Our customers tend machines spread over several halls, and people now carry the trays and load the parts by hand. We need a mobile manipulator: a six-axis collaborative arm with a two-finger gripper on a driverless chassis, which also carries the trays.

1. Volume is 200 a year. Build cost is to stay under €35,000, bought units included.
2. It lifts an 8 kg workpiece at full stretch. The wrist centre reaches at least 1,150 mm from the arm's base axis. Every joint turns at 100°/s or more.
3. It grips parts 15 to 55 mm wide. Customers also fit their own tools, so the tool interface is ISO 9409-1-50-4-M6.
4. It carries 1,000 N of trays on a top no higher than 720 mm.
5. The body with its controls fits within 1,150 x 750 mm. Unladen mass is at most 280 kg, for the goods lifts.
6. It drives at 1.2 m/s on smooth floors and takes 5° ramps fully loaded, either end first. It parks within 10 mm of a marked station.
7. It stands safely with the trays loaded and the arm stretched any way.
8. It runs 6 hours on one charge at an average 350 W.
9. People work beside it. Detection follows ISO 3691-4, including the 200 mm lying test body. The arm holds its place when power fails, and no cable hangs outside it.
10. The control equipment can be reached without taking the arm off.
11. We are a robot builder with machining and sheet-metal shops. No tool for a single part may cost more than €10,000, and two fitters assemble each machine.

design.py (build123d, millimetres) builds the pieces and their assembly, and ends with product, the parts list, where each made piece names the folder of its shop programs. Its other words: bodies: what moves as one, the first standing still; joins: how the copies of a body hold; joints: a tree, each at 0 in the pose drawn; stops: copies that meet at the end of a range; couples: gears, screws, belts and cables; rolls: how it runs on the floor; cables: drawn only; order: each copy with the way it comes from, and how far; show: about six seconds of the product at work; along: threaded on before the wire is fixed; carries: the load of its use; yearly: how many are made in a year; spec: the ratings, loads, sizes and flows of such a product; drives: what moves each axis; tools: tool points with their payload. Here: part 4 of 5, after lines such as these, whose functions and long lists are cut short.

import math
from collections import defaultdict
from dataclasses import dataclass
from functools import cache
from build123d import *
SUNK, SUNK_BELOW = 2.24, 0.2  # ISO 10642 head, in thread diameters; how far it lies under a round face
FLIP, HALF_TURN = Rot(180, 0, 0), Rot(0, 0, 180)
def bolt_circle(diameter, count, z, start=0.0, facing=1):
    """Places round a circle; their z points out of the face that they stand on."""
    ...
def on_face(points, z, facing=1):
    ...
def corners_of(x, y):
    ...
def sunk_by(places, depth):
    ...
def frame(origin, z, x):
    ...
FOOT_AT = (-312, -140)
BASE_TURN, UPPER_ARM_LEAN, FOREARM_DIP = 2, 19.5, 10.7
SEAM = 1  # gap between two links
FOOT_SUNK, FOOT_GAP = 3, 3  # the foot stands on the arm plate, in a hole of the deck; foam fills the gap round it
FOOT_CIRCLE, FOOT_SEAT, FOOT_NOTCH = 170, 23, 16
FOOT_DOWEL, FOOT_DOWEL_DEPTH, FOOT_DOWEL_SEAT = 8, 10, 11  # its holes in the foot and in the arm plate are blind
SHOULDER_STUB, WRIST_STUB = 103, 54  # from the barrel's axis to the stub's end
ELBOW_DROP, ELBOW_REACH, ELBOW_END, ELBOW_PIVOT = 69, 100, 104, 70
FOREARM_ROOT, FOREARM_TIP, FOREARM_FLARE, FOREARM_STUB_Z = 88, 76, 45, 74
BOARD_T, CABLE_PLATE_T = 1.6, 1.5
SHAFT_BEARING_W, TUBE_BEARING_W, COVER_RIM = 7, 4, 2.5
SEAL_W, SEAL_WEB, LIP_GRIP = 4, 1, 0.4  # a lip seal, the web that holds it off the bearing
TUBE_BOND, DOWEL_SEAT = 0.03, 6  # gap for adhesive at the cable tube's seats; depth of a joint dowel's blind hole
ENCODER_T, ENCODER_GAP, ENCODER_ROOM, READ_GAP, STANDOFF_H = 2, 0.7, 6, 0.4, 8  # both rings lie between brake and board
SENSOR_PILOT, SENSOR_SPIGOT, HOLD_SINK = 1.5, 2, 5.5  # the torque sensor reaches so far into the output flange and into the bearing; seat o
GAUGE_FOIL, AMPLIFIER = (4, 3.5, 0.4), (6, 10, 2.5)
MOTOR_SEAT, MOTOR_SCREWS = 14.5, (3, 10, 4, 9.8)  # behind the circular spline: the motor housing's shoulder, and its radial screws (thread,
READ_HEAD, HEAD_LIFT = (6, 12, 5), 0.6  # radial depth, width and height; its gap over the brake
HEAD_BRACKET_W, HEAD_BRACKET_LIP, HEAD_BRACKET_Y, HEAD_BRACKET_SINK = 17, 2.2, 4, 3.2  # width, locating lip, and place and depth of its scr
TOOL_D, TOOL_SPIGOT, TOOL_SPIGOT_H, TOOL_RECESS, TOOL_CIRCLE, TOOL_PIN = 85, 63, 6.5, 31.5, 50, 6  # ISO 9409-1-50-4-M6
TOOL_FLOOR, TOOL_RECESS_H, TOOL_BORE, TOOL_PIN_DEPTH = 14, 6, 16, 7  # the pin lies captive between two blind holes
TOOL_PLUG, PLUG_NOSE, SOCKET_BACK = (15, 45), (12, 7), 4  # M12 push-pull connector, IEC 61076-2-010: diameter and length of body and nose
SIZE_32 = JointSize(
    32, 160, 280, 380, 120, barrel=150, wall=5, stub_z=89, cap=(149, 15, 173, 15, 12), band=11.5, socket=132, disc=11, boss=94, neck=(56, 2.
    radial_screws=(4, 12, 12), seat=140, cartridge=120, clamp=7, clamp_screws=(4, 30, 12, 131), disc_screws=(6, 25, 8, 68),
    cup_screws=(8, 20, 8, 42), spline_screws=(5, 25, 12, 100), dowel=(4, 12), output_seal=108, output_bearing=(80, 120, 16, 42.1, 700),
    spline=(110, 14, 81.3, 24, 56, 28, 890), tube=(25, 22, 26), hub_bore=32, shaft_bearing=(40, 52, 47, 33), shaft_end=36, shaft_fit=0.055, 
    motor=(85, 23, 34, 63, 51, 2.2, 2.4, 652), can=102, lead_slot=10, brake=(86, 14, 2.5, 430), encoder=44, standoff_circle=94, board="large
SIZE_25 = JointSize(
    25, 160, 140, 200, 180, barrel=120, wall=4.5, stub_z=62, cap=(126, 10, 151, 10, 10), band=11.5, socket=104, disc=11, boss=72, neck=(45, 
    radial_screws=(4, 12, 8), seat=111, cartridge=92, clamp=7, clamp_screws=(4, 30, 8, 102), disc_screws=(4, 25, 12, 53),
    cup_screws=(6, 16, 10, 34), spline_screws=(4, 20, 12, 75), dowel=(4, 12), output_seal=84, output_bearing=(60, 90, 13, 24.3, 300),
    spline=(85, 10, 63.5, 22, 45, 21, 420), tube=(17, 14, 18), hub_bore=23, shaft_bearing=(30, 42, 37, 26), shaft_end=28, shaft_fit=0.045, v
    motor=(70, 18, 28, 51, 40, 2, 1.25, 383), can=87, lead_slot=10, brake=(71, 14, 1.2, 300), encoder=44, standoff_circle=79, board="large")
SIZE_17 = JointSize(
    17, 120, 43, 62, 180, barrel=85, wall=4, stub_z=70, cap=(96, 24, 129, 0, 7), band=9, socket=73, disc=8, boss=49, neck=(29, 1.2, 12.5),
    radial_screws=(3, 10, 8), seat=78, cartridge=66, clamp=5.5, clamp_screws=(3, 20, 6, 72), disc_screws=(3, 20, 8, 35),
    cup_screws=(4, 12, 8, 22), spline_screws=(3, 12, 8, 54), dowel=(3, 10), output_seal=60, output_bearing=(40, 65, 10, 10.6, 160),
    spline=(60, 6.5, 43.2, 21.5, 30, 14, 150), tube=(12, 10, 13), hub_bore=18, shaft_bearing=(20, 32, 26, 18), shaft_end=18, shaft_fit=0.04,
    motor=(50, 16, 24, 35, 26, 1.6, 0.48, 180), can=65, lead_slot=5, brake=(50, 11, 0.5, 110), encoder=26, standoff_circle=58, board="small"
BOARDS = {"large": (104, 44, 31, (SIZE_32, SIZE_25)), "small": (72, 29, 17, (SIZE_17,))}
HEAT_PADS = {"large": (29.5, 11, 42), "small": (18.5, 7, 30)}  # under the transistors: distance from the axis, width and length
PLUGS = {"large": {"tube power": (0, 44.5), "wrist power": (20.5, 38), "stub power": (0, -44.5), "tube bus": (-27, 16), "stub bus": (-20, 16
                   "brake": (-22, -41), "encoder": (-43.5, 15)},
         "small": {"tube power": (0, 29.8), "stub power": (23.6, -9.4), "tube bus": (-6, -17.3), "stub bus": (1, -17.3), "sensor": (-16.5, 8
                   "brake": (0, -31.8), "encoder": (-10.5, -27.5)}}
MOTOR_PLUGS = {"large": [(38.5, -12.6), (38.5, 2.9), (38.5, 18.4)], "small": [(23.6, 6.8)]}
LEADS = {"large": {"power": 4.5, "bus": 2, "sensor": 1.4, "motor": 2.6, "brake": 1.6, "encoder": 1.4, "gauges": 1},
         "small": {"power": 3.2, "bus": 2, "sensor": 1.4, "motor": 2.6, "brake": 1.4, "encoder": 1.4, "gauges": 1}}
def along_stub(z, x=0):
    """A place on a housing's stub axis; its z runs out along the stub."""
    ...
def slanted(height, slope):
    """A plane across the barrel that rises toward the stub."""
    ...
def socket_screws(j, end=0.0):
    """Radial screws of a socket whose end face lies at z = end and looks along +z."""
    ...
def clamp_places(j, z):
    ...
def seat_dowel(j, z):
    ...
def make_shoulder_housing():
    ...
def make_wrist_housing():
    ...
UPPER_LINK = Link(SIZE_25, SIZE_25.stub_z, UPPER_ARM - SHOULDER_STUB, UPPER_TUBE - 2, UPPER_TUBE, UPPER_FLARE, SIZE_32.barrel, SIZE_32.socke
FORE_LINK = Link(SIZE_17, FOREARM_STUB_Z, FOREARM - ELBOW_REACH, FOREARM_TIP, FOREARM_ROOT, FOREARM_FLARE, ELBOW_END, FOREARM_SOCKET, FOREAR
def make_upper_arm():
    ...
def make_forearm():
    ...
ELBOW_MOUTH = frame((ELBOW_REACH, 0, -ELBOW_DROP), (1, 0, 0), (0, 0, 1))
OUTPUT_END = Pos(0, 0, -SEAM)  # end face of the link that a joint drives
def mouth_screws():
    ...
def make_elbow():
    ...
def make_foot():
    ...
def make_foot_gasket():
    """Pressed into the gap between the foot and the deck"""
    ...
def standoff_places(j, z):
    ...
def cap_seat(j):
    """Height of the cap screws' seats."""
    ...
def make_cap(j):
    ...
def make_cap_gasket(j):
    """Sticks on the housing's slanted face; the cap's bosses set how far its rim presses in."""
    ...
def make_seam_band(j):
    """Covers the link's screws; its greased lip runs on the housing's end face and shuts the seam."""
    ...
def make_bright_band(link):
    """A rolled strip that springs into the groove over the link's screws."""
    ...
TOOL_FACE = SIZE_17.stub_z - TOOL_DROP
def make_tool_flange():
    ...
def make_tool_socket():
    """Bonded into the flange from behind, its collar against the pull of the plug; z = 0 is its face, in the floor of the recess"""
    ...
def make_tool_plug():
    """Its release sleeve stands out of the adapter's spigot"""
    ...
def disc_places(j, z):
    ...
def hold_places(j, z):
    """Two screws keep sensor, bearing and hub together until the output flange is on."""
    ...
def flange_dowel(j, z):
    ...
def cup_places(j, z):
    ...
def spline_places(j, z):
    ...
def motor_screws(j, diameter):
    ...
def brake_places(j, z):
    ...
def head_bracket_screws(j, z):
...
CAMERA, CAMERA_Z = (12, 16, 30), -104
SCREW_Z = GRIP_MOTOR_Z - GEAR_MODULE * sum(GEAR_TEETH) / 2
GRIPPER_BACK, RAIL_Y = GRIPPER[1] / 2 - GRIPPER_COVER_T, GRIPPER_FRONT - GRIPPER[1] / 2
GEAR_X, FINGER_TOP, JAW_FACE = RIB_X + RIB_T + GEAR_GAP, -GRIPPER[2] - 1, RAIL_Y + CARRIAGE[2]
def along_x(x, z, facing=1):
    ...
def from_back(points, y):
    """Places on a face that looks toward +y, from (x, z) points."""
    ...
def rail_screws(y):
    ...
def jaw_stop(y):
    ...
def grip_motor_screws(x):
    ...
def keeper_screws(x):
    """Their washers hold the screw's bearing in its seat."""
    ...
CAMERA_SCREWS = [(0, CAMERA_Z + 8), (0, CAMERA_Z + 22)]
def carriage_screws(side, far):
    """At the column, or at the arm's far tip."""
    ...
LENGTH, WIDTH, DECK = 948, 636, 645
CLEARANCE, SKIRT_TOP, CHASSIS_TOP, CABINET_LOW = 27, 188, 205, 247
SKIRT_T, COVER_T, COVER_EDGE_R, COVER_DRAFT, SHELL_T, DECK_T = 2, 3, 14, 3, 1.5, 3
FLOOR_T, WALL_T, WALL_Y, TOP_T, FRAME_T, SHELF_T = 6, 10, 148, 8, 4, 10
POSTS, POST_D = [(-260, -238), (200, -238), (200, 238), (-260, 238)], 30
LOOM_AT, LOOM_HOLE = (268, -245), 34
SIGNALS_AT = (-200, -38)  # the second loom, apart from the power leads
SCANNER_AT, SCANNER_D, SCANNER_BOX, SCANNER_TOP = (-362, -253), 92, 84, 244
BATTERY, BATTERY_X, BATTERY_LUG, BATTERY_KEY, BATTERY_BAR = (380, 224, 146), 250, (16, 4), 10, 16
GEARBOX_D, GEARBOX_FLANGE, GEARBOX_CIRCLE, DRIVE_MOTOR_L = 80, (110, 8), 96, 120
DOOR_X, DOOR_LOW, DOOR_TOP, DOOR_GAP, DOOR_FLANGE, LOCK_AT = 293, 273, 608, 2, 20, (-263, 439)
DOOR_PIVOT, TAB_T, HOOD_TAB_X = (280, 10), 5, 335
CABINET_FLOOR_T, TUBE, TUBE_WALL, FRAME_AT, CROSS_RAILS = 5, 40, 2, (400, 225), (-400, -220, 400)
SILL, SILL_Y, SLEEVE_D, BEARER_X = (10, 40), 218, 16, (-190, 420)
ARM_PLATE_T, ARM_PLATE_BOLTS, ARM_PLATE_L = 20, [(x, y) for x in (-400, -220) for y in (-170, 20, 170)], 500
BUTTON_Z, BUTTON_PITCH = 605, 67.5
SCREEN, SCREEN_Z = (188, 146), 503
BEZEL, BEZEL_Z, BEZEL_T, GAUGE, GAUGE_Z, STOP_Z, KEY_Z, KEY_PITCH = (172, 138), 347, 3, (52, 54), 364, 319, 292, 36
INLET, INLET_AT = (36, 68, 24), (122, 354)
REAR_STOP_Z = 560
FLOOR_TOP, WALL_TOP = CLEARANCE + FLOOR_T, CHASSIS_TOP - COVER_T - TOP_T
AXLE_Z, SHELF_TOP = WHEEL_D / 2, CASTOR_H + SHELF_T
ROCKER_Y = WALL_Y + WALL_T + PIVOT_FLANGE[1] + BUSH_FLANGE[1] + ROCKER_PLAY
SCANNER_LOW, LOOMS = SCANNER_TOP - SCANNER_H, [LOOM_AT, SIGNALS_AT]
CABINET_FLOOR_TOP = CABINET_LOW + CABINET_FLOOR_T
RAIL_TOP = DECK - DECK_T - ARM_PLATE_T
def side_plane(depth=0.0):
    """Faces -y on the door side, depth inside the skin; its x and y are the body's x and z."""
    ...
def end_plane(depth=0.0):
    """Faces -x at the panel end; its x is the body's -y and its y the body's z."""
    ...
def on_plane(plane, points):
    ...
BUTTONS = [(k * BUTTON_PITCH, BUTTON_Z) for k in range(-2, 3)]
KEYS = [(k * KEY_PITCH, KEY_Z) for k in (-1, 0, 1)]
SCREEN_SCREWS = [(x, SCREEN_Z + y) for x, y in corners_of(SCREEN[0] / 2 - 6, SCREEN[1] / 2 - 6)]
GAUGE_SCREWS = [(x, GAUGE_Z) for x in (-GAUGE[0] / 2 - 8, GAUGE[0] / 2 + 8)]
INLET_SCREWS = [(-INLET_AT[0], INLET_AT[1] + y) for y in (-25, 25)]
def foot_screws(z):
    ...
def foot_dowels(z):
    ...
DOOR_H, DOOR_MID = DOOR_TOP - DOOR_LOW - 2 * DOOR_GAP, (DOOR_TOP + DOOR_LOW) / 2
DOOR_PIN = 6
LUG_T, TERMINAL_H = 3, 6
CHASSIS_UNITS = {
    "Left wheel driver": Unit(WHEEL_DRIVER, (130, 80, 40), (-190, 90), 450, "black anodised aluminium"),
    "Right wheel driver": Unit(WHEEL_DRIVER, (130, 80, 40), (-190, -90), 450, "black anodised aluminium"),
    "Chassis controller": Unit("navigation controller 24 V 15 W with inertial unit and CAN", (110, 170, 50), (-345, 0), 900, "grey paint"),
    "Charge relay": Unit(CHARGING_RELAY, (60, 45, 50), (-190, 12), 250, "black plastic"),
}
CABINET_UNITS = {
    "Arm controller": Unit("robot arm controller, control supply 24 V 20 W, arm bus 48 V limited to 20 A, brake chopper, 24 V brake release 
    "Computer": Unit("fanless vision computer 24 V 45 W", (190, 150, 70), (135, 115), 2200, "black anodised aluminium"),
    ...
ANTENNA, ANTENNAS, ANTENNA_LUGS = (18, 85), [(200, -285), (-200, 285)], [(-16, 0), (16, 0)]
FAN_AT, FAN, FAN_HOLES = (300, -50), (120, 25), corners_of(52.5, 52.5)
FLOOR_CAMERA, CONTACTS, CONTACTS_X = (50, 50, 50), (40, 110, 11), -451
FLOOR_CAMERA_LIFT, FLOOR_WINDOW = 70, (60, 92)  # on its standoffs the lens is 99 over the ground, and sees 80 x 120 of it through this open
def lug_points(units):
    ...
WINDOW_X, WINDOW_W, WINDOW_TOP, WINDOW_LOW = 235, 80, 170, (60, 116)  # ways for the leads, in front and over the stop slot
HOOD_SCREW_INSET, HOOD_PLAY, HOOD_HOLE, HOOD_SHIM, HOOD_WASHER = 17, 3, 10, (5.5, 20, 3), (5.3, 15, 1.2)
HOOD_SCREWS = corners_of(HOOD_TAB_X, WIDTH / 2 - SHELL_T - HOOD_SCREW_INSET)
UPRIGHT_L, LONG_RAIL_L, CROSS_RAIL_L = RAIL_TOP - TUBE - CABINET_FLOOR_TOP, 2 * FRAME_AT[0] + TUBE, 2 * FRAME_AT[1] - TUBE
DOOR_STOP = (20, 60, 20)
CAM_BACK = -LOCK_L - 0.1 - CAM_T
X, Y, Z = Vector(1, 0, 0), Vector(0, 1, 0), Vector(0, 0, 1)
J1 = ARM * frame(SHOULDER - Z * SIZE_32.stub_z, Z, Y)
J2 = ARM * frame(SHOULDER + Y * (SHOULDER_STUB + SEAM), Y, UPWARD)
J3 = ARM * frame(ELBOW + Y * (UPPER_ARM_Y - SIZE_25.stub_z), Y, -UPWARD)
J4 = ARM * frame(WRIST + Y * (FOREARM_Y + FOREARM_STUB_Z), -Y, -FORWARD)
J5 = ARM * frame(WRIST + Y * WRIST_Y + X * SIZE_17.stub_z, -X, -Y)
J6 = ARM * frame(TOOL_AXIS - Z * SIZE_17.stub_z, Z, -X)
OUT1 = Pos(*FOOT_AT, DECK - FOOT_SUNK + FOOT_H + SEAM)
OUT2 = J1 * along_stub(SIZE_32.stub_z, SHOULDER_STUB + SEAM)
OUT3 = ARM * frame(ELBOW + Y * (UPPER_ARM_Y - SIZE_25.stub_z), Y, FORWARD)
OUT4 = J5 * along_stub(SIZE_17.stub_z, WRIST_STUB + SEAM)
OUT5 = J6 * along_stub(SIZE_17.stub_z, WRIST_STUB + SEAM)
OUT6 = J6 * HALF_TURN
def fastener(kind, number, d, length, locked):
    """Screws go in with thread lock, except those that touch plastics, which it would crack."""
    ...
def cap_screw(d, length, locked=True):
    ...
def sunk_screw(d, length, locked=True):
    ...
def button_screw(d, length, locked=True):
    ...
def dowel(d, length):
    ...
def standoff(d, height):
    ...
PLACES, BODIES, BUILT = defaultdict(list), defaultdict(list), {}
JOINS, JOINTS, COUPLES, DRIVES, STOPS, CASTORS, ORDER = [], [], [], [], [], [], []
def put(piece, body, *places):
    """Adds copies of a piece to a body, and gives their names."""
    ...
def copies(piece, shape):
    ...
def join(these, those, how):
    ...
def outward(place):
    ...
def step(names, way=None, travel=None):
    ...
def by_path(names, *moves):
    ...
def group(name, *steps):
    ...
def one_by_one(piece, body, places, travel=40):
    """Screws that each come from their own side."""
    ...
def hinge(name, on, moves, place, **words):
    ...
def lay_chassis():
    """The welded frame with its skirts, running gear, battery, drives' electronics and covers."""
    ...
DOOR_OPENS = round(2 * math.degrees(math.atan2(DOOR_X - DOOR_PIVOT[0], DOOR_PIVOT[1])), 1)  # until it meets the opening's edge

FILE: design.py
def lay_cabinet():
    """A tube frame with the arm's plate and the controls, under a welded hood with two doors and the panel."""
    body, both, rails = "chassis", (Location(), HALF_TURN), RAIL_TOP - TUBE / 2
    floor = put("Cabinet floor", body, Pos(0, 0, CABINET_LOW))
    uprights = put("Upright", body, *on_face(corners_of(*FRAME_AT), CABINET_FLOOR_TOP + UPRIGHT_L / 2))
    long = put("Long rail", body, *[frame((0, side * FRAME_AT[1], rails), X, Z) for side in (-1, 1)])
    cross = put("Cross rail", body, *[frame((x, 0, rails), Y, Z) for x in CROSS_RAILS])
    join(uprights, floor, "weld")  # MIG fillets
    join(uprights[:2], long[:1], "weld")
    join(uprights[2:], long[1:], "weld")
    join(cross, long, "weld")
    sills = put("Sill", body, *[frame((0, side * SILL_Y, CABINET_FLOOR_TOP + SILL[1] / 2), X, Z) for side in (-1, 1)])
    bearers = put("Deck bearer", body, *[frame((sum(BEARER_X) / 2, side * FRAME_AT[1], RAIL_TOP + ARM_PLATE_T / 2), X, Z) for side in (-1, 1)])
    sleeves = put("Rail sleeve", body, *on_face(ARM_PLATE_BOLTS, RAIL_TOP - TUBE))
    for k in (0, 1):
        join([sills[k]], floor + uprights[2 * k:2 * k + 2], "weld")
        join([bearers[k]], [long[k]], "weld")
        join(sleeves[3 * k:3 * k + 3], [cross[k]], "weld")
    plate = put("Arm plate", body, Pos(0, 0, DECK - DECK_T))
    dowels = put(dowel(FOOT_DOWEL, 20), body, *foot_dowels(DECK - DECK_T - FOOT_DOWEL_SEAT))
    join(dowels, plate, "press")
    fan, shims = Pos(*FAN_AT, CABINET_FLOOR_TOP), put("Hood shim", body, *on_face(HOOD_SCREWS, CABINET_FLOOR_TOP))
    join(shims, floor, "glue")
    ORDER.extend([
        group("cabinet frame", step(floor), step(uprights, Z, 20), step(sills, Z, 340), step(long, Z, 20), step(cross, Z, 50), step(sleeves + bearers, Z, 50),
              step(put("Cabinet grommet", body, *on_face(LOOMS, CABINET_LOW)), -Z, 20),
              step([put(name, body, Pos(*unit.at, CABINET_FLOOR_TOP))[0] for name, unit in CABINET_UNITS.items() if name != "Arm controller"] + put("Fan", body, fan), Z, 20),
              by_path(put("Arm controller", body, Pos(*CABINET_UNITS["Arm controller"].at, CABINET_FLOOR_TOP)), Z * 45, Y * 350),
              by_path(put(cap_screw(4, 8), body, *on_face(lug_points(CABINET_UNITS), CABINET_FLOOR_TOP + LUG_T)) + put(cap_screw(4, 30, locked=False), body, *[fan * p for p in on_face(FAN_HOLES, FAN[1])]), Z * 170, Y * 560),
              step(plate, Z, 30), step(dowels + shims, Z, 20), step(put(cap_screw(8, 25), body, *on_face(ARM_PLATE_BOLTS, DECK - DECK_T - 9)), Z, 90),
              step(put("Arm grommet", body, Pos(*FOOT_AT, RAIL_TOP)), Z, 30))])

    shells = put("Front shell", body, both[0]) + put("Rear shell", body, both[1])
    deck = put("Deck", body, Pos(0, 0, DECK - DECK_T))
    join(shells[:1], shells[1:], "weld")  # TIG, ground flush
    join(deck, shells, "weld")
    welded, fitted = [step(deck), step(shells[:1], -Z, 20), step(shells[1:], X, 20)], []
    for turn, near, far, door in ((both[0], shells[0], shells[1], "right door"), (both[1], shells[1], shells[0], "left door")):
        side, out = turn * side_plane().location, outward(turn * side_plane().location)
        pivot = turn * Pos(DOOR_PIVOT[0], DOOR_PIVOT[1] - WIDTH / 2)
        low, lock = DOOR_LOW + DOOR_GAP - 1.6 - TAB_T, side * Pos(*LOCK_AT)
        tabs = put("Hood tab", body, *[turn * Pos(x, SHELL_T - WIDTH / 2, CABINET_FLOOR_TOP + HOOD_SHIM[2]) for x in (-HOOD_TAB_X, HOOD_TAB_X)])
        hinges = put("Hinge tab", body, pivot * Pos(0, 0, low), pivot * Pos(0, 0, DOOR_TOP))
        stop = put("Door stop", body, side * Pos(-DOOR_X - 2, LOCK_AT[1], -SHELL_T - DOOR_STOP[2]))
        join([tabs[0], *stop], [near], "weld")
        join([tabs[1], *hinges], [far], "weld")
        welded.append(step(tabs + hinges + stop, -out, 20))
        leaf, washer = put("Door", door, side * Pos(0, DOOR_MID)), put("Door washer", body, pivot * Pos(0, 0, low + TAB_T))
        pins = put(dowel(DOOR_PIN, 12), body, pivot * Pos(0, 0, low), pivot * Pos(0, 0, DOOR_TOP + TAB_T - 12))
        barrel, plug, cam = put("Lock barrel", door, lock), put("Lock plug", f"{door} lock", lock), put("Lock cam", f"{door} lock", lock)
        join(pins[:1], hinges[:1], "press")
        join(pins[1:], hinges[1:], "press")
        fitted += [step(leaf, out, 40), step(washer, -out, 30), step(pins, -Z, 20), step(barrel + plug, out, 30),
                   step(put("Ring nut M19", door, lock * Pos(0, 0, -SHELL_T) * FLIP), -out, 25), step(cam, -out, 25),
                   step(put(button_screw(5, 8), f"{door} lock", lock * Pos(0, 0, CAM_BACK) * FLIP), -out, 25)]
        hinge(door, body, door, pivot * Pos(0, 0, DOOR_MID), range=[0, DOOR_OPENS], after={f"{door} lock": 90}, holds_by=[cam[0], stop[0]])
        hinge(f"{door} lock", door, f"{door} lock", lock, range=[0, 90])
        STOPS.extend([{"joint": door, "at": 0, "between": [leaf[0], stop[0]]}, {"joint": door, "at": DOOR_OPENS, "between": [leaf[0], far]}])

    panel, bezel, behind = end_plane(), end_plane(-BEZEL_T), lambda points: [p * FLIP for p in on_plane(end_plane(SHELL_T), points)]
    stops, rear = [(0, STOP_Z)], [(0, REAR_STOP_Z)]
    fitted += [
        step(put("Bezel", body, panel.location) + put("Screen", body, *on_plane(panel, [(0, SCREEN_Z)])) + put("Push button", body, *on_plane(panel, BUTTONS))
             + put("Charging inlet", body, *on_plane(panel, [(-INLET_AT[0], INLET_AT[1])])), -X, 50),
        step(put("Panel key", body, *on_plane(bezel, KEYS)) + put("Emergency stop button", body, *on_plane(bezel, stops)), -X, 80),
        step(put("Ring nut M22", body, *behind(BUTTONS + stops)) + put("Ring nut M16", body, *behind(KEYS)), X, 60),
        step(put("Battery gauge", body, *on_plane(end_plane(SHELL_T), [(0, GAUGE_Z)])), X, 60),
        step(put(cap_screw(3, 6, locked=False), body, *behind(SCREEN_SCREWS + INLET_SCREWS), *sunk_by(behind(GAUGE_SCREWS), -1.5)), X, 60),
        step(put("Emergency stop button", body, *[HALF_TURN * p for p in on_plane(panel, rear)]), X, 60),
        step(put("Ring nut M22", body, *[HALF_TURN * p for p in behind(rear)]), -X, 60)]
    ORDER.extend([
        group("hood", *welded, *fitted),
        group("cabinet", step(["@cabinet frame"]), step(["@hood"], Z, 430), step(put("Hood washer", body, *on_face(HOOD_SCREWS, CABINET_LOW, -1)), -Z, 20),
              step(put(button_screw(5, 16), body, *on_face(HOOD_SCREWS, CABINET_LOW - HOOD_WASHER[2], -1)), -Z, 60)),
        step(["@cabinet"], Z, 60)])
    for door, out, posts in (("right door", -Y, POSTS[:2]), ("left door", Y, POSTS[2:])):  # screwed to its posts from above, through the open doors
        screws = put(cap_screw(10, 25), body, *on_face(posts, CABINET_FLOOR_TOP))
        ORDER.append(by_path(screws, Z * 70, out * 120) | {"aside": {copy: list(out * 300) for copy in BODIES[door] + BODIES[f"{door} lock"]}})


def lay_joint(name, j, casting, at, housing, out, output, span, housing_turns=False):
    """One joint, built into its casting. at and housing are the casting's frame and body, out and output those of the gear's other side."""
    rotor, n, back, front = f"{name} rotor", j.number, outward(at), -outward(at)
    fixed = lambda piece, z=0: put(f"{piece} {n}", housing, at * Pos(0, 0, z))
    spinning = lambda piece, z=0: put(f"{piece} {n}", rotor, at * Pos(0, 0, z))
    turning = lambda piece, z=0: put(f"{piece} {n}", output, out * Pos(0, 0, z))
    screws = lambda piece, body, origin, places: put(piece, body, *[origin * place for place in places])
    long, board_top = j.cap[2] + 30, j.board_z + BOARD_T

    shaft, magnets, wave, ring = spinning("Motor shaft"), spinning("Rotor"), spinning("Wave generator"), spinning("Motor encoder ring", j.encoder_z)
    first, second = [spinning("Shaft bearing inner", z) + fixed("Shaft bearing outer", z) for z in (j.front_bearing, j.rear_bearing)]
    can, seal, stator, brake = fixed("Motor housing"), fixed("Shaft seal", j.front_bearing - SEAL_WEB - SEAL_W), fixed("Stator") + fixed("Windings"), fixed("Brake body") + spinning("Brake disc")
    brake_hub, steady = spinning("Brake hub"), turning("Tube bearing inner", j.tube_bearing_z) + spinning("Tube bearing outer", j.tube_bearing_z)
    join(magnets, shaft, "glue")  # retaining compound
    join(stator[:1], can, "glue")
    join(brake_hub + wave, shaft, "press")
    join([first[0], second[0]], shaft, "press")  # k5 seats, drawn at their nominal size
    join([first[1], *seal], can, "press")
    hub, tube, flexspline, bearing = turning("Output hub"), turning("Cable tube"), turning("Flexspline"), turning("Output bearing inner", j.clamp) + fixed("Output bearing outer", j.clamp)
    sensor, gauges = turning("Torque sensor"), screws(f"Strain gauge {n}", output, out, bolt_circle(0, 4, j.gauge_z))
    flange, amplifier = turning("Output flange"), screws("Gauge amplifier", output, out, on_face([(amplifier_x(j), 0)], j.flange_face, -1))
    join(tube + gauges, sensor, "glue")  # the tube cures in a jig, true to the sensor
    join(steady[1:], brake_hub, "glue")  # it stays in the hub when the tube is drawn out of it
    join(amplifier, flange, "glue")
    liner, v_ring = turning("Tube liner"), turning("V-ring")
    join(liner, tube, "glue")
    join(v_ring, tube, "press")
    board = put(f"Driver board {j.board}", housing, at * Pos(0, 0, board_top) * FLIP)  # its bridge faces the brake
    bracket, head = fixed("Encoder bracket"), put(f"Encoder read head {j.board}", housing, at * Pos(READ_HEAD[0] / 2 - head_back(j), 0, j.brake_top + HEAD_LIFT))
    join(head, bracket, "glue")
    pad = put(f"Thermal pad {j.board}", housing, at * Pos(HEAT_PADS[j.board][0], 0, j.brake_top))
    join(pad, brake[:1], "glue")
    shell, clamp, output_seal = put(casting, housing, at), fixed("Clamp ring"), put(f"Output seal {n}", housing, at * Pos(0, 0, SEAL_W) * FLIP)
    seat_pin, flange_pin = screws(dowel(*j.dowel), housing, at, seat_dowel(j, j.flange_back + DOWEL_SEAT)), screws(dowel(*j.dowel), output, out, flange_dowel(j, SENSOR_FACE + DOWEL_SEAT))
    gasket = put(f"Cap gasket {n}", housing, at * slanted(*j.cap[:2]).location)
    join(output_seal, clamp, "press")
    join(seat_pin, shell, "press")
    join(flange_pin, sensor, "press")
    join(gasket, shell, "glue")
    BUILT[name] = (j, at, housing, out, output)

    # Both splines are set in mesh in plain view; the wave generator comes last, with the motor, whose shaft is turned by hand as it enters
    ORDER.extend([
        group(f"{name} shaft", step(shaft), step(magnets, back, long), step(first, front, long), step(second, back, long), step(brake_hub, back, 30)),
        group(f"{name} motor", step(can), step(seal, front, 30), step(stator, back, long), step([f"@{name} shaft"], back, long),
              step(fixed("Bearing shim", j.rear_bearing + SHAFT_BEARING_W), back, long), step(fixed("Rear cover"), back, long),
              step(screws(standoff(3, j.board_z - j.brake_z), housing, at, standoff_places(j, j.brake_z)), back, long), step(wave, front, 30)),
        group(f"{name} output", step(sensor), step(gauges, front, 30), step(flange_pin, front, 20), step(tube, back, 30), step(bearing, back, long), step(hub, back, long),
              step(screws(cap_screw(3, 12), output, out, hold_places(j, SENSOR_FACE + HOLD_SINK)), front, 30), step(flexspline, back, long),
              step(screws(cap_screw(*j.cup_screws[:2]), output, out, cup_places(j, j.cup_floor)), back, long), step(v_ring, back, long)),
        group(f"{name} cartridge", step([f"@{name} output"]), step(fixed("Bearing housing"), back, long), step(fixed("Circular spline"), back, long),
              step(screws(cap_screw(*j.spline_screws[:2]), housing, at, spline_places(j, j.motor_face)), back, long), step([f"@{name} motor"], back, long),
              *one_by_one(sunk_screw(*MOTOR_SCREWS[:2]), housing, [at * place for place in motor_screws(j, j.cartridge - 2 * SUNK_BELOW)]), step(brake, back, long),
              step(screws(cap_screw(3, 16 if n > 17 else 12), housing, at, brake_places(j, j.brake_top - BRAKE_SINK)), back, long), step(ring, back, 30),
              step(steady, back, 30), step(turning("Output encoder ring", j.nut_z - ENCODER_T), back, 30), step(turning("Tube nut", j.nut_z), back, 30), step(pad, back, 30)),
        group(f"{name} clamp", step(clamp), step(output_seal, front, 10)),
        group(f"{name} flange", step(flange), step(amplifier, front, 10)),
        group(f"{name} read head", step(bracket), step(head, back, 10)),
        group(name, step(shell), step(seat_pin, front, 40), step([f"@{name} cartridge"], front, long), step([f"@{name} clamp"], front, 30),
              step(screws(cap_screw(*j.clamp_screws[:2]), housing, at, clamp_places(j, j.clamp_screws[0] + 0.2)), front, 50), step([f"@{name} flange"], front, 30),
              step(screws(cap_screw(*j.disc_screws[:2]), output, out, disc_places(j, j.flange_face + j.disc_screws[0] + 0.5)), front, 50),
              step(liner, back, long), step([f"@{name} read head"], back, 60),
              step(screws(cap_screw(3, 25 if n > 17 else 20), housing, at, head_bracket_screws(j, head_bracket_top(j) - HEAD_BRACKET_SINK)), back, 60),
              step(board, back, 60), step(screws(standoff(3, STANDOFF_H), housing, at, standoff_places(j, board_top)), back, 60), step(gasket, back, 80))])
    hinge(name, *((output, housing) if housing_turns else (housing, output)), at, range=span)
    hinge(rotor, housing, rotor, at * Pos(0, 0, j.stack_z))
    COUPLES.append({"follows": rotor, "drive": name, "ratio": j.ratio if housing_turns else -j.ratio, "between": wave + flexspline, "unit": True})
    # Rated: the motor's lasting torque through the gear at 75% (288, 150 and 43 N m), or the gear's own limit if that is less.
    # Stretched level with 8 kg in the level fingers, the shoulder asks 267, the elbow 127 and the wrists 36 N m
    DRIVES.append({"joint": name, "by": stator[:1] + magnets, "rated": j.rated, "peak": j.peak, "speed": j.speed, "brake": True})


def close_joint(name):
    """Cable plate and cap go on when the links are joined and their leads plugged in."""
    j, at, housing, *_ = BUILT[name]
    ORDER.extend([step(put(f"Cable plate {j.number}", housing, at * Pos(0, 0, j.plate_z)), outward(at), 60), step(put(f"Cap {j.number}", housing, at), outward(at), 80),
                  step(put(cap_screw(3, 8, locked=False), housing, *[at * place for place in standoff_places(j, cap_seat(j))]), outward(at), 60)])


def close_seam(j, out, body):
    """The radial screws that hold a link on an output flange, and the rubber band over them."""
    ORDER.extend(one_by_one(sunk_screw(*j.radial_screws[:2]), body, [out * place for place in socket_screws(j, -SEAM)]))
    ORDER.append({"put": put(f"Seam band {j.number}", body, out * OUTPUT_END), "in_place": "opened"})  # stretched on over the arm


def close_link(link, at, band, body, screws):
    """The radial screws that hold a link's spigot, and the bright band over them."""
    ORDER.extend(one_by_one(sunk_screw(4, 10), body, screws))
    ORDER.append({"put": put(band, body, at * along_stub(link.axis_z, link.length - link.groove) * HALF_TURN), "in_place": "opened"})


ROUND, ELBOW_BENT, ELBOW_RANGE = [-360, 360], 90 + UPPER_ARM_LEAN + FOREARM_DIP, 160


def lay_arm():
    base = Pos(*FOOT_AT, DECK - FOOT_SUNK)
    foot, gasket = put("Foot", "chassis", base), put("Foot gasket", "chassis", base)
    join(gasket, ["Arm plate-1"], "glue")
    ORDER.extend([step(foot, Z, 30), step(put(cap_screw(8, 40), "chassis", *foot_screws(DECK - FOOT_SUNK + FOOT_SEAT)), Z, 120), step(gasket, Z, 100)])
    lay_joint("base", SIZE_32, "Shoulder housing", J1, "shoulder", OUT1, "chassis", ROUND, housing_turns=True)
    ORDER.append(step(["@base"], Z, 30))
    close_seam(SIZE_32, OUT1, "chassis")
    lay_joint("shoulder", SIZE_32, "Shoulder housing", J2, "upper arm", OUT2, "shoulder", ROUND, housing_turns=True)
    ORDER.append(step(["@shoulder"], outward(J2), 30))
    close_seam(SIZE_32, OUT2, "shoulder")
    lay_joint("elbow", SIZE_25, "Upper arm", J3, "upper arm", OUT3, "forearm", [round(end - ELBOW_BENT, 1) for end in (-ELBOW_RANGE, ELBOW_RANGE)])
    socket = J2 * along_stub(SIZE_32.stub_z, SHOULDER_STUB)
    ORDER.append(step(["@elbow"], outward(socket), 30))
    close_link(UPPER_LINK, J3, "Upper arm band", "upper arm", [socket * place for place in socket_screws(SIZE_32)])
    ORDER.append(step(put("Elbow", "forearm", OUT3), -outward(OUT3), 30))
    close_seam(SIZE_25, OUT3, "forearm")
    lay_joint("wrist 1", SIZE_17, "Forearm", J4, "forearm", OUT4, "wrist 1", ROUND)
    ORDER.append(step(["@wrist 1"], outward(OUT3 * ELBOW_MOUTH), 30))
    close_link(FORE_LINK, J4, "Forearm band", "forearm", [OUT3 * place for place in mouth_screws()])
    lay_joint("wrist 2", SIZE_17, "Wrist housing", J5, "wrist 1", OUT5, "wrist 2", ROUND)
    ORDER.append(step(["@wrist 2"], -outward(OUT4), 30))
    close_seam(SIZE_17, OUT4, "wrist 1")
    lay_joint("wrist 3", SIZE_17, "Wrist housing", J6, "wrist 2", OUT6, "hand", ROUND)
    ORDER.append(step(["@wrist 3"], -outward(OUT5), 30))
    close_seam(SIZE_17, OUT5, "wrist 2")
    flange, tool_socket = put("Tool flange", "hand", OUT6), put("Tool socket", "hand", TOOL_SOCKET)
    join(tool_socket, flange, "glue")
    ORDER.extend([group("tool flange", step(flange), step(tool_socket, Z, 40)), step(["@tool flange"], -Z, 30)])
    close_seam(SIZE_17, OUT6, "hand")
    for name in BUILT:
        close_joint(name)


FLANGE = OUT6 * Pos(0, 0, TOOL_FACE)
TOOL_SOCKET = FLANGE * Pos(0, 0, TOOL_RECESS_H)
HAND = FLANGE * Pos(0, 0, -ADAPTER_T - BLOCK[2])

def lay_gripper():
    """A gear motor turns a right- and left-hand ball screw, whose nuts move the two jaws along their rails."""
    here = lambda piece, body, *places: put(piece, body, *[HAND * place for place in places])
    right, back, on_rail = outward(HAND * along_x(0, 0)), outward(HAND * Rot(-90, 0, 0)), lambda side, x: from_back([(x, RAIL_Z[side])], RAIL_Y)[0]
    plate, pin = put("Adapter plate", "hand", FLANGE), put("Locating pin", "hand", FLANGE * bolt_circle(TOOL_CIRCLE, 1, 0)[0])
    case, bush = here("Gripper body", "hand", Location()), here("Screw bush", "hand", along_x(GRIPPER_END - GRIPPER[0] / 2, SCREW_Z))
    motor = here("Gripper motor", "hand", along_x(RIB_X, GRIP_MOTOR_Z)) + here("Gripper motor shaft", "gripper motor", along_x(RIB_X, GRIP_MOTOR_Z))
    in_mesh = Rot(0, 0, 180 / GEAR_TEETH[1])
    screw, seat = here("Ball screw", "gripper screw", along_x(0, SCREW_Z) * in_mesh), along_x(RIB_X + RIB_T - SCREW_BEARING[1], SCREW_Z)
    bearing = here("Screw bearing inner", "gripper screw", seat) + here("Screw bearing outer", "hand", seat)
    gears = here("Motor gear", "gripper motor", along_x(GEAR_X, GRIP_MOTOR_Z)) + here("Screw gear", "gripper screw", along_x(GEAR_X, SCREW_Z) * in_mesh)
    cap = here("Motor cap", "hand", along_x(-GRIPPER[0] / 2, GRIP_MOTOR_Z, -1))
    plug = put("Tool plug", "hand", TOOL_SOCKET)
    join(plug, ["Tool socket-1"], "snap")
    join(pin, plate, "press")
    join([*bush, bearing[1]], case, "press")
    join(bearing[:1], screw, "press")  # this journal and the bush are sold oversize, and drawn at their nominal sizes
    join(cap, case, "glue")
    join(gears[:1], motor[1:], "glue")  # retaining compound; the key and the flat drive
    join(gears[1:], screw, "glue")
    block, block_pin = here("Adapter block", "hand", Location()), here(dowel(*BLOCK_DOWEL), "hand", Pos(*BLOCK_DOWEL_AT, BLOCK[2] - DOWEL_SEAT))
    stop = here(dowel(*JAW_STOP), "hand", *jaw_stop(RAIL_Y - JAW_STOP_SEAT))
    join(block_pin, block, "press")
    join(stop, case, "press")
    steps = [step(case), step(stop, back, 60), step(bush, right, 15), step(here("Rail", "hand", on_rail(-1, 0), on_rail(1, 0)), back, 60),
             step(here(cap_screw(3, 8), "hand", *rail_screws(RAIL_Y + RAIL[2] - RAIL_SINK)), back, 60)]
    nuts, locks, jaws, screws, fingers = [], [], [], [], []
    for side, body in ((-1, "left jaw"), (1, "right jaw")):
        x, at_finger = side * JAW_X, frame((side * FINGER_X, 0, FINGER_TOP), Y * -side, X * side)
        finger, pad = here("Finger", body, at_finger), here("Finger pad", body, at_finger)
        join(pad, finger, "glue")
        steps += [step(here("Carriage", body, on_rail(side, at)), right, 150) for at in sorted((x, x - side * CARRIAGE_SPAN))]
        jaws += here(body.capitalize(), body, Pos(x, 0, 0))
        for far, length in ((False, 20), (True, 6)):
            screws += here(cap_screw(3, length), body, *[Pos(x, 0, 0) * place for place in carriage_screws(side, far)])
        fingers += [step(finger, -Z, 40), step(pad, right * -side, 20),
                    step(here(cap_screw(4, 20), body, *from_back([(x + dx, z) for dx, z in FINGER_SCREWS], JAW_BACK)), back, 60)]
        nuts += here("Ball nut", body, along_x(x, SCREW_Z))
        locks += here(fastener("Set", "ISO4026", 4, 8, True), body, *from_back([(x, SCREW_Z)], JAW_BACK - NUT_NOTCH[1]))
    cover, camera = here("Gripper cover", "hand", Location()), here("Tool camera", "hand", Pos(0, GRIPPER_BACK, CAMERA_Z))
    steps += [step(jaws, back, 60), step(screws, back, 60), *fingers, step(screw + nuts, right, 160), step(locks, back, 30), step(bearing, right, 30), step(here("Keeper washer", "hand", *keeper_screws(RIB_X + RIB_T)), right, 30),
              step(here(button_screw(3, 6), "hand", *keeper_screws(RIB_X + RIB_T + KEEPER_WASHER[2])), right, 30), step(motor, -right, 170),
              step(here(sunk_screw(3, 10), "hand", *grip_motor_screws(RIB_X + RIB_T)), right, 30), step(gears[:1], right, 20), step(gears[1:], right, 20), step(cap, -right, 30),
              step(["@gripper cover"], back, 60), step(here(button_screw(3, 8), "hand", *from_back(GRIPPER_COVER_SCREWS, GRIPPER[1] / 2)), back, 30),
              step(block, Z, 20), step(block_pin, Z, 20), step(here(cap_screw(5, 20), "hand", *on_face(BLOCK_SCREWS, BLOCK_SCREW_SEAT)), Z, 60)]
    ORDER.extend([
        group("adapter", step(plate), step(pin, Z, 20)), step(["@adapter"], -Z, 20),
        step(put(cap_screw(6, 20), "hand", *[FLANGE * p for p in bolt_circle(TOOL_CIRCLE, 4, 6.5 - ADAPTER_T, 45, -1)]), -Z, 60),
        group("gripper cover", step(cover), step(camera, -back, 60), step(here(button_screw(3, 8), "hand", *from_back(CAMERA_SCREWS, GRIPPER[1] / 2)), back, 20)),
        group("gripper", *steps), step(plug, -Z, 50), step(["@gripper"], -Z, 40), step(here(cap_screw(4, 40), "hand", *on_face(BLOCK_BOLTS, 0, -1)), -Z, 280)])
    for name, body, side in (("grip", "right jaw", 1), ("left jaw", "left jaw", -1)):
        JOINTS.append({"name": name, "type": "slide", "on": "hand", "moves": body, "at": list((HAND * on_rail(side, 0)).position), "axis": list(right * -side), "range": [0, STROKE]})
    STOPS.append({"joint": "grip", "at": STROKE, "between": jaws[1:] + stop})
    hinge("gripper screw", "hand", "gripper screw", HAND * along_x(0, SCREW_Z))
    hinge("gripper motor", "hand", "gripper motor", HAND * along_x(RIB_X, GRIP_MOTOR_Z))
    COUPLES.extend([{"follows": "gripper screw", "drive": "grip", "ratio": 360 / SCREW_LEAD, "between": screw + nuts[1:], "unit": True},
                    {"follows": "left jaw", "drive": "gripper screw", "ratio": SCREW_LEAD / 360, "between": nuts[:1] + screw, "unit": True},
                    {"follows": "gripper motor", "drive": "gripper screw", "ratio": -GEAR_TEETH[1] / GEAR_TEETH[0], "between": gears}])
    DRIVES.append({"joint": "grip", "by": motor, "rated": 280, "peak": 380, "speed": 35, "brake": True})  # the force of both jaws together


lay_chassis()
lay_cabinet()
lay_arm()
lay_gripper()


# ---------------------------------------------------------------- Cables
CABLES = []
BEND, PLUG_H = 3.05, 4.5  # bend radius in diameters; height of an upright plug's mouth over its board
FLAT_PLUG_L, FLAT_PLUG_H = 4.5, 2.5  # from a flat plug's middle to its mouth; height of its lead
CLIMB, OVER_CANS = {"tube power": 44, "wrist power": 37}, 14  # slope of that lead toward the tube's rim; height at which leads cross the large board's capacitors
CORES = {"large": {"power": 90, "bus": 160, "sensor": 225}, "small": {"power": 90, "bus": 250, "sensor": 170}}  # where the leads enter the tube, in degrees
SLACK_ENDS, SLACK_STEP = {"power": (45, -1), "bus": (-45, 1), "sensor": (165, 1)}, 30  # where a lead's slack turns end, and which way they wind
OVER_EDGE = {"large": {"power": -5, "bus": 10.6}, "small": {"power": -9.4, "bus": -2.5}}  # where the leads to the stub pass the board's flat
BETWEEN_CANS, APART = {"large": [(24, 15)], "small": []}, {"power": -4, "bus": 4}  # the bus lead's way across the board; how far from a long link's axis the leads lie
LEAD_FINISH = {"power": "red rubber", "bus": "blue rubber", "sensor": "grey rubber", "motor": "orange rubber", "brake": "black rubber", "coax": "black rubber"}
CORE_D = {10: 6.5, 6: 5.5, 2.5: 3.6}  # mm2 of a single core and its diameter; they are fused at 63, 40 and 20 A at most


def cable(d, kind, *stretches):
    """A lead through rounded corners. A stretch is a body, a frame, and corners in that frame."""
    corners = [(body, (at * Pos(*point)).position) for body, at, points in stretches for point in points]
    through = [(*corners[0], (corners[1][1] - corners[0][1]).normalized())]
    for (_, before), (body, here), (_, after) in zip(corners, corners[1:], corners[2:]):
        come, go = (here - before).normalized(), (after - here).normalized()
        reach = BEND * d * math.tan(math.radians(come.get_angle(go)) / 2)
        through += [(body, here - come * reach, come), (body, here + go * reach, go)]
    through.append((*corners[-1], (corners[-1][1] - corners[-2][1]).normalized()))
    kept = [stop for k, stop in enumerate(through) if k == 0 or (stop[1] - through[k - 1][1]).length > 1]
    CABLES.append({"d": d, "finish": LEAD_FINISH[kind], "through": [[body, [round(v, 2) for v in point], [round(v, 4) for v in way]] for body, point, way in kept]})


def backward(stretches):
    return [(body, at, points[::-1]) for body, at, points in stretches[::-1]]


def polar(radius, degrees, z):
    return radius * math.cos(math.radians(degrees)), radius * math.sin(math.radians(degrees)), z


def core_radius(j, lead):
    return j.lined * (0.17 if lead == "power" else 0.32)


def tube_way(joint, lead, d, plug=None):
    """From a plug, over the liner's rim and down through the joint; on their way the leads twist together as far as the joint is turned."""
    j, at, housing, out, output = BUILT[joint]
    plug = plug or (lead if lead == "sensor" else f"tube {lead}")
    spot, top, angle, radius = Vector(*PLUGS[j.board][plug]), j.board_z + BOARD_T, CORES[j.board][lead], core_radius(j, lead)
    core = Vector(polar(radius, angle, 0))
    rise = [(spot.X, spot.Y, top + PLUG_H), (spot.X, spot.Y, top + PLUG_H + BEND * d), (core.X, core.Y, top + PLUG_H + BEND * d)]
    if lead == "power":
        low, climb = top + FLAT_PLUG_H, math.radians(CLIMB[plug])
        knee = spot - Y * (FLAT_PLUG_L + BEND * d * math.tan(climb / 2))
        rise = [(spot.X, spot.Y, low), (knee.X, knee.Y, low), (core.X, core.Y, low + (knee - core).length * math.tan(climb))]
    twist = Plane(at).x_dir.get_signed_angle(Plane(out).x_dir, outward(at))
    way = [polar(radius, angle + twist * k / 4, j.brake_z * (1 - k / 4) + j.clamp) for k in range(5)]
    return [(housing, at, rise + way[:2]), (output, at, way[2:])]


def slack(joint, lead, d):
    """Loose turns in front of the output flange, each lead at its own level. They wind and unwind with the joint, and keep all pull off the plugs."""
    j, _, _, out, output = BUILT[joint]
    level, widest = {"sensor": (1.8, -amplifier_x(j)), "bus": (4.2, 0.42 * j.socket), "power": (5.5 + d / 2, 0.42 * j.socket - 0.6 * d)}[lead]
    (end, sense), angle, z, bend = SLACK_ENDS[lead], CORES[j.board][lead], j.flange_face - level, BEND * d
    heading = angle + (90 * sense if lead == "power" else 0)
    core = Vector(polar(core_radius(j, lead), angle, z))
    first = core + Vector(polar(2.05 * bend, heading, 0))
    second = first + Vector(polar((1.5 if lead == "power" else 2.2) * bend, heading + 90 * sense, 0))
    inner, start = math.hypot(second.X, second.Y), math.degrees(math.atan2(second.Y, second.X))
    sweep = (sense * (end - start) - 390) % 360 + 390
    steps = round(sweep / SLACK_STEP)
    turns = [polar(inner + (widest - inner) * k / steps, start + sense * sweep * k / steps, z) for k in range(steps + 1)]
    return [(output, out, [tuple(core), tuple(first), *turns])]


def stub_way(joint, lead, d):
    """From a plug, over the board's flat and down beside the motor, to where the slack turns of a neighbouring joint begin, or to the axis of a long link."""
    j, at, housing, *_ = BUILT[joint]
    (x, y), top, across = PLUGS[j.board][f"stub {lead}"], j.board_z + BOARD_T, OVER_EDGE[j.board][lead]
    beside, low, high = max(BOARDS[j.board][1] + 1.6 * d, j.can / 2 + d / 2 + 1.5), top + FLAT_PLUG_H, top + OVER_CANS
    if lead == "bus":
        high = top + PLUG_H + BEND * d
        way = [(x, y, top + PLUG_H), (x, y, high), *[(*point, high) for point in BETWEEN_CANS[j.board]], (beside, across, high)]
    elif j.board == "large":  # this plug faces the tube
        way = [(x, y, low), (x, y + 2 * FLAT_PLUG_L, low), (x, -j.tube[0] / 2 - d, high), (beside, across, high)]
    else:
        way = [(x, y, low), (beside, across, low)]
    if joint in ("base", "wrist 2", "wrist 3"):
        return [(housing, at, [*way, (beside, across, j.board_z - 4 * d)])]
    return [(housing, at, [*way, (beside, across, (FOREARM_STUB_Z if joint == "wrist 1" else j.stub_z) + APART[lead])])]


def wire_joint(joint):
    """The leads of its torque sensor, read head, motor and brake."""
    j, at, housing, out, output = BUILT[joint]
    leads, low, rim = LEADS[j.board], j.board_z + BOARD_T + FLAT_PLUG_H, BOARDS[j.board][0] / 2
    d, x = leads["sensor"], amplifier_x(j)
    turns = slack(joint, "sensor", d)
    cable(d, "sensor", *tube_way(joint, "sensor", d), *turns, (output, out, [(x, AMPLIFIER[1] / 2 - 1, turns[0][2][0][2])]))
    d, mouth, face = leads["gauges"], 2 - (j.tube[1] + 10) / 2, j.flange_face - 0.6
    cable(d, "sensor", (output, out, [(GAUGE_FOIL[2] - j.neck_bore / 2, 0, j.gauge_z), (mouth, 0, 1), (mouth, 0, face), (x + AMPLIFIER[0] / 2, 0, face)]))
    d, (x, y), head, level = leads["encoder"], PLUGS[j.board]["encoder"], READ_HEAD[0] / 2 - head_back(j), j.brake_top + HEAD_LIFT + 0.7
    side, past = math.copysign(1, y), lambda across: -math.sqrt(rim ** 2 - across ** 2) - 1.6 * d
    edge = (past(y), y) if j.board == "large" else (x, past(x))
    cable(d, "sensor", (housing, at, [(head, side * READ_HEAD[1] / 2, level), (head, side * 15, level), (*edge, level), (*edge, low), (x, y, low)]))
    d, plugs, winding = leads["motor"], MOTOR_PLUGS[j.board], j.motor[0] / 2 - j.motor[5] - 0.5
    for k, (x, y) in enumerate(plugs):
        side, slot, level = (k - (len(plugs) - 1) / 2) * (d + 0.1), winding + BEND * d, j.winding_back - LEAD_DROP
        cable(d, "motor", (housing, at, [(winding, side, level), (slot, side, level), (max(slot, BOARDS[j.board][1]), side, j.brake_z + 3), (x + FLAT_PLUG_L + 1.5 * BEND * d, y, low), (x, y, low)]))
    d, (x, y) = leads["brake"], PLUGS[j.board]["brake"]
    coil, past = (-math.sqrt(r ** 2 - x ** 2) for r in (j.brake[0] / 2, rim + 1.4 * d))
    cable(d, "brake", (housing, at, [(x, coil, j.brake_z + 3), (x, past, j.brake_z + 3), (x, past, low), (x, y, low)]))


def wire_arm():
    for lead, side in (("power", 1), ("bus", -1)):
        large, small = LEADS["large"][lead], LEADS["small"][lead]
        tube, stub = (lambda joint, d: tube_way(joint, lead, d) + slack(joint, lead, d)), (lambda joint, d: stub_way(joint, lead, d))
        x, y, z = terminal("Arm controller", -100 + 12 * side)
        down = [(FOOT_AT[0], FOOT_AT[1] + 4 * side, level) for level in (DECK + 25, 560 - 2 * APART[lead])]
        cable(large, lead, *tube("base", large), ("chassis", Location(), [*down, (x, y, down[1][2]), (x, y, z)]))
        cable(large, lead, *stub("base", large), *backward(tube("shoulder", large)))
        cable(large, lead, *stub("shoulder", large), *backward(stub("elbow", large)))
        # The elbow turns less than half round each way, and the forearm's length takes up the twist
        through = tube_way("elbow", lead, small, "wrist power" if lead == "power" else None)
        cable(small, lead, *through, ("forearm", OUT3, [polar(core_radius(SIZE_25, lead), CORES["large"][lead], -ELBOW_DROP - APART[lead])]), *backward(stub("wrist 1", small)))
        cable(small, lead, *tube("wrist 1", small), *backward(stub("wrist 2", small)))
        cable(small, lead, *tube("wrist 2", small), *backward(stub("wrist 3", small)))
        level, angle = TOOL_FACE + TOOL_FLOOR + SOCKET_BACK / 2, 0 if lead == "power" else 40
        way = [polar(27, angle, level), polar(TOOL_BORE / 2 + 1.5, angle, level)]
        cable(small, lead, *tube("wrist 3", small), ("hand", OUT6, way if lead == "power" else [polar(31, -10, level + 3), polar(30, 15, level - 0.5), *way]))
    # The tool's two leads lie in loops behind the motor, long enough to lower the gripper off its spigot and pull the plug
    plug, behind = BLOCK[2] + ADAPTER_T + TOOL_RECESS_H - TOOL_PLUG[1], (JAW_BACK + GRIPPER_BACK) / 2
    loop = lambda side: [(3 * side, 0, plug), (3 * side, 0, 2), (3 * side, behind, -15), (3 * side, behind, -62), (45 * side, behind, -62)]
    cable(LEADS["small"]["power"], "power", ("hand", HAND, [*loop(-1), (-45, behind, GRIP_MOTOR_Z - 12), (-45, GRIP_MOTOR_D / 2, GRIP_MOTOR_Z)]))
    cable(2.5, "bus", ("hand", HAND, [*loop(1), (45, behind, -35), (-1, behind - 2.6, -35), (-1, behind - 2.6, CAMERA_Z + CAMERA[2])]))
    for joint in BUILT:
        wire_joint(joint)


def terminal(name, along=0):
    unit, floor = (CHASSIS_UNITS[name], FLOOR_TOP) if name in CHASSIS_UNITS else (CABINET_UNITS[name], CABINET_FLOOR_TOP)
    return unit.at[0] + along, unit.at[1], floor + unit.size[2] + TERMINAL_H


SAFETY_LEADS = ["front stop", "inlet pilot", "inlet relay", "wheel release", "reset", "arm release", "rear stop", "arm stop", "release line", "contactor",
                "front scanner", "right wheel", "dock relay", "left wheel", "dock pilot", "navigation", "rear scanner", "supply"]


def safety(lead):
    return terminal("Safety controller", 6.5 * (SAFETY_LEADS.index(lead) - (len(SAFETY_LEADS) - 1) / 2))


def over(point, level):
    return point[0], point[1], level


def loom(d, kind, *corners):
    cable(d, kind, ("chassis", Location(), corners))


def jumper(d, kind, start, end, level):
    loom(d, kind, start, over(start, level), over(end, level), end)


def to_terminal(end, level):
    return over(end, level), end


def supply(section, *corners):
    """Plus and minus side by side, each of so many mm2."""
    d = CORE_D[section]
    for side in (-1, 1):
        shift = Vector(0.36, 0.36, 0.52) * (side * d)
        points = [Vector(corner) + shift for corner in corners]
        for end, near in ((0, 1), (-1, -2)):
            way = (Vector(corners[near]) - Vector(corners[end])).normalized()
            points[end] -= way * shift.dot(way)
        loom(d, "power", *map(tuple, points))


def supply_jumper(section, start, end, level):
    supply(section, start, over(start, level), *to_terminal(end, level))


def wire_power():
    (x, y), t, plugs = LOOM_AT, terminal, -BATTERY[1] / 2
    panel, contacts = SHELL_T - LENGTH / 2, (CONTACTS_X + 11, 20, FLOOR_TOP + CONTACTS[2])
    supply(10, (x - 16, plugs, 156), (x - 16, -175, 156), (x, y, 156), (x, y, 420), *to_terminal(t("Main breaker", 13), 420))
    supply_jumper(10, t("Main breaker", -13), t("Contactor", 30), 380)
    supply_jumper(10, t("Main breaker", 0), t("Fuse block", -32), 368)
    supply_jumper(10, t("Contactor", 10), t("Fuse block", 0), 404)
    supply_jumper(2.5, t("Fuse block", -21), t("Converter", 60), 390)
    supply_jumper(2.5, t("Fuse block", 10), t("Arm controller", 130), 440)
    supply_jumper(2.5, t("Braking resistor", 30), t("Arm controller", 110), 425)
    supply(6, t("Fuse block", 31), over(t("Fuse block", 31), 450), (x + 5, y - 5, 450), (x + 5, y - 5, 176), (x - 70, -212, 176), (-120, -212, 176), (-235, -212, 140),
           *to_terminal(t("Right wheel driver", -45), 140))
    supply_jumper(6, t("Right wheel driver", 30), t("Left wheel driver", 30), 110)
    supply(6, (panel + 20.5, *INLET_AT), *to_terminal(t("Inlet relay", -16), INLET_AT[1]))
    supply_jumper(6, t("Inlet relay", 0), t("Fuse block", -11), 495)
    supply(6, contacts, over(contacts, 116), *to_terminal(t("Charge relay", -16), 116))
    supply(6, t("Fuse block", 20), over(t("Fuse block", 20), 465), (x - 5, y + 5, 465), (x - 5, y + 5, 168), (x - 70, -194, 168), (-120, -194, 168), (-212, -194, 126),
           (-212, -110, 126), *to_terminal(t("Charge relay", 0), 126))
    for k, load in enumerate((t("Computer", -60), t("Network switch", -15), (FAN_AT[0] - 10, FAN_AT[1], CABINET_FLOOR_TOP + FAN[1]), safety("supply"))):
        jumper(4, "power", t("Converter", 45 - 15 * k), load, 360 + 6 * k)
    jumper(4, "power", t("Converter", -15), t("Arm controller", 75), 418)


def between_decks(k, d, kind, top, *below):
    """From a socket in the cabinet down through the signal loom, in which it takes the k-th of ten places, to a level in the chassis."""
    (x, y, _), level = (Pos(*SIGNALS_AT) * bolt_circle(21, 10, 0)[k]).position, 395 + 6 * k
    loom(d, kind, top, over(top, level), (x, y, level), (x, y, below[0][2]), *below)


def wire_signals():
    t, panel, window, lane = terminal, SHELL_T - LENGTH / 2, WINDOW_X + 20, (BATTERY[1] / 2 + WALL_Y) / 2
    from_scanner = lambda side, k: [(side * (SCANNER_AT[0] + SCANNER_BOX / 2), side * (SCANNER_AT[1] + 19 + 12 * k), SCANNER_LOW + 10),
                                    (-side * (window + 10 * k), side * (SCANNER_AT[1] + 19 + 12 * k), 156), (-side * (window + 10 * k), -side * (lane + 5 - 10 * k), 156)]
    front, rear = (lambda k: from_scanner(1, k)[::-1]), (lambda k: [(20, lane + 5 - 10 * k, 156), *from_scanner(-1, k)[::-1]])
    between_decks(6, 5, "sensor", safety("front scanner"), *front(0))
    between_decks(0, 5, "sensor", safety("rear scanner"), *rear(0))
    for along, way in ((-25, front(1)), (-14, rear(1))):
        loom(5, "bus", t("Chassis controller", along), over(t("Chassis controller", along), 156), *way)
    for side, hand, along, k in ((-1, "Right", 10, 7), (1, "Left", 22, 8)):
        start, motor = t(f"{hand} wheel driver", 48), (0, side * (ROCKER_Y - DRIVE_MOTOR_L + 30), AXLE_Z + 30)
        cable(7, "motor", ("chassis", Location(), [start, over(start, 172)]), (f"{hand.lower()} rocker", Location(), to_terminal(motor, 172)))
        jumper(4, "bus", t("Chassis controller", along), t(f"{hand} wheel driver", -25), 128)
        between_decks(k, 4, "sensor", safety(f"{hand.lower()} wheel"), *to_terminal(t(f"{hand} wheel driver", 10), 144))
    between_decks(5, 3, "sensor", safety("dock relay"), *to_terminal(t("Charge relay", 14), 136))
    between_decks(1, 3, "sensor", safety("dock pilot"), *to_terminal((CONTACTS_X + 11, 0, FLOOR_TOP + CONTACTS[2]), 176))
    between_decks(9, 3, "sensor", safety("navigation"), *to_terminal(t("Chassis controller", -44), 182))
    battery = (BATTERY_X - BATTERY[0] / 2, 40, 156)
    loom(4, "bus", battery, (-100, battery[1], battery[2] + 8), *to_terminal(t("Chassis controller", -35), battery[2] + 8))
    jumper(3, "sensor", safety("inlet relay"), t("Inlet relay", 16), 380)
    loom(3, "sensor", (panel + 20.5, INLET_AT[0] - 6, INLET_AT[1] + 6), (-432, INLET_AT[0] - 6, INLET_AT[1] + 6), (-432, INLET_AT[0] - 6, 410), *to_terminal(safety("inlet pilot"), 410))
    between_decks(4, 4, "power", t("Converter", -30), *to_terminal(t("Chassis controller", 42), 140))
    between_decks(3, 5, "bus", t("Network switch", -24), *to_terminal(t("Chassis controller", 32), 148))
    jumper(4, "sensor", t("Chassis controller", -2), (0, 0, FLOOR_TOP + FLOOR_CAMERA_LIFT + FLOOR_CAMERA[2]), 170)
    (near, far), (x, y), foot, side = ANTENNAS, LOOM_AT, FLOOR_TOP + 15, ANTENNA[0] / 2
    loom(3, "coax", (near[0] + side, near[1], foot), (near[0] + 30, near[1], foot), (x - 7, y - 7, foot), (x - 7, y - 7, 480), *to_terminal(t("Network switch", 24), 480))
    between_decks(2, 3, "coax", t("Network switch", -8), (-225, 120, 132), (-225, far[1], 132), (-225, far[1], foot), (far[0] - side, far[1], foot))
    jumper(5, "bus", t("Computer", 60), t("Network switch", 0), 360)
    jumper(5, "bus", t("Network switch", 12), t("Arm controller", 90), 455)
    jumper(4, "sensor", safety("contactor"), t("Contactor", -30), 372)
    jumper(4, "sensor", safety("arm stop"), t("Arm controller", -60), 445)
    jumper(3, "power", safety("release line"), t("Arm controller", -72), 436)
    loom(4, "sensor", (panel + 37.5, 0, STOP_Z), (-390, 0, STOP_Z), (-390, 0, 400), *to_terminal(safety("front stop"), 400))
    loom(4, "sensor", (-panel - 40.5, 0, REAR_STOP_Z), (300, 0, REAR_STOP_Z), *to_terminal(safety("rear stop"), REAR_STOP_Z))
    loom(6, "bus", (panel + 26.5, 0, SCREEN_Z), (-380, 0, SCREEN_Z), *to_terminal(t("Computer", 0), SCREEN_Z))
    loom(3, "sensor", (panel + 16, 0, GAUGE_Z), (-420, 0, GAUGE_Z), (-420, 0, 450), *to_terminal(t("Converter", -60), 450))
    buttons = [t("Arm controller", -40 + 10 * k) for k in range(len(BUTTONS) - 1)] + [safety("arm release")]
    keys = [t("Converter", -45), safety("reset"), safety("wheel release")]
    for k, ((across, z), end) in enumerate(zip(BUTTONS + KEYS, buttons + keys)):
        back, level = panel + (30.5 if z == BUTTON_Z else 27.5), 545 - 4 * k - (0 if z == BUTTON_Z else 50)
        loom(2.5, "sensor", (back, -across, z), (back + 20, -across, z), (back + 20, -across, level), *to_terminal(end, level))


wire_arm()
wire_power()
wire_signals()

if __name__ == "__main__":
    assembly = Compound(children=[
        *copies("Foot", make_foot()),  # Foot
        *copies("Shoulder housing", make_shoulder_housing()),  # Shoulder housing
        *copies("Upper arm", make_upper_arm()),  # Upper arm
        *copies("Elbow", make_elbow()),  # Elbow
        *copies("Forearm", make_forearm()),  # Forearm
        *copies("Wrist housing", make_wrist_housing()),  # Wrist housing
        *copies("Tool flange", make_tool_flange()),  # Tool flange
        *copies("Tool socket", make_tool_socket()),  # Tool socket
        *copies("Tool plug", make_tool_plug()),  # Tool plug
        *copies("Upper arm band", make_bright_band(UPPER_LINK)),  # Upper arm band
        *copies("Forearm band", make_bright_band(FORE_LINK)),  # Forearm band
        *copies("Driver board large", make_driver_board("large")),  # Driver board large
        *copies("Encoder read head large", make_read_head()),  # Encoder read head large
        *copies("Thermal pad large", make_heat_pad("large")),  # Thermal pad large
        *copies("Driver board small", make_driver_board("small")),  # Driver board small
        *copies("Encoder read head small", make_read_head()),  # Encoder read head small
        *copies("Thermal pad small", make_heat_pad("small")),  # Thermal pad small
        *copies("Gauge amplifier", make_gauge_amplifier()),  # Gauge amplifier
        *copies("Foot gasket", make_foot_gasket()),  # Foot gasket
        *copies("Cap 32", make_cap(SIZE_32)),  # Cap 32
        *copies("Cap gasket 32", make_cap_gasket(SIZE_32)),  # Cap gasket 32
        *copies("Seam band 32", make_seam_band(SIZE_32)),  # Seam band 32
        *copies("Output flange 32", make_output_flange(SIZE_32)),  # Output flange 32
        *copies("Torque sensor 32", make_torque_sensor(SIZE_32)),  # Torque sensor 32
        *copies("Strain gauge 32", make_strain_gauge(SIZE_32)),  # Strain gauge 32
        *copies("Output hub 32", make_output_hub(SIZE_32)),  # Output hub 32
        *copies("Cable tube 32", make_cable_tube(SIZE_32)),  # Cable tube 32
        *copies("Clamp ring 32", make_clamp_ring(SIZE_32)),  # Clamp ring 32
        *copies("Bearing housing 32", make_bearing_housing(SIZE_32)),  # Bearing housing 32
        *copies("Motor housing 32", make_motor_housing(SIZE_32)),  # Motor housing 32
        *copies("Motor shaft 32", make_motor_shaft(SIZE_32)),  # Motor shaft 32
        *copies("Brake hub 32", make_brake_hub(SIZE_32)),  # Brake hub 32
        *copies("Rear cover 32", make_rear_cover(SIZE_32)),  # Rear cover 32
        *copies("Encoder bracket 32", make_encoder_bracket(SIZE_32)),  # Encoder bracket 32
        *copies("Cable plate 32", make_cable_plate(SIZE_32)),  # Cable plate 32
        *copies("Output bearing outer 32", make_output_bearing_outer(SIZE_32)),  # Output bearing outer 32
        *copies("Shaft bearing outer 32", make_ball_bearing_outer(*shaft_bearing(SIZE_32))),  # Shaft bearing outer 32
        *copies("Tube bearing outer 32", make_ball_bearing_outer(*tube_bearing(SIZE_32))),  # Tube bearing outer 32
        *copies("Output bearing inner 32", make_output_bearing_inner(SIZE_32)),  # Output bearing inner 32
        *copies("Shaft bearing inner 32", make_ball_bearing_inner(*shaft_bearing(SIZE_32))),  # Shaft bearing inner 32
        *copies("Tube bearing inner 32", make_ball_bearing_inner(*tube_bearing(SIZE_32))),  # Tube bearing inner 32
        *copies("Circular spline 32", make_circular_spline(SIZE_32)),  # Circular spline 32
        *copies("Flexspline 32", make_flexspline(SIZE_32)),  # Flexspline 32

        *copies("Wave generator 32", make_wave_generator(SIZE_32)),  # Wave generator 32
        *copies("Stator 32", make_stator(SIZE_32)),  # Stator 32
        *copies("Windings 32", make_windings(SIZE_32)),  # Windings 32
        *copies("Rotor 32", make_rotor(SIZE_32)),  # Rotor 32
        *copies("Brake body 32", make_brake_body(SIZE_32)),  # Brake body 32
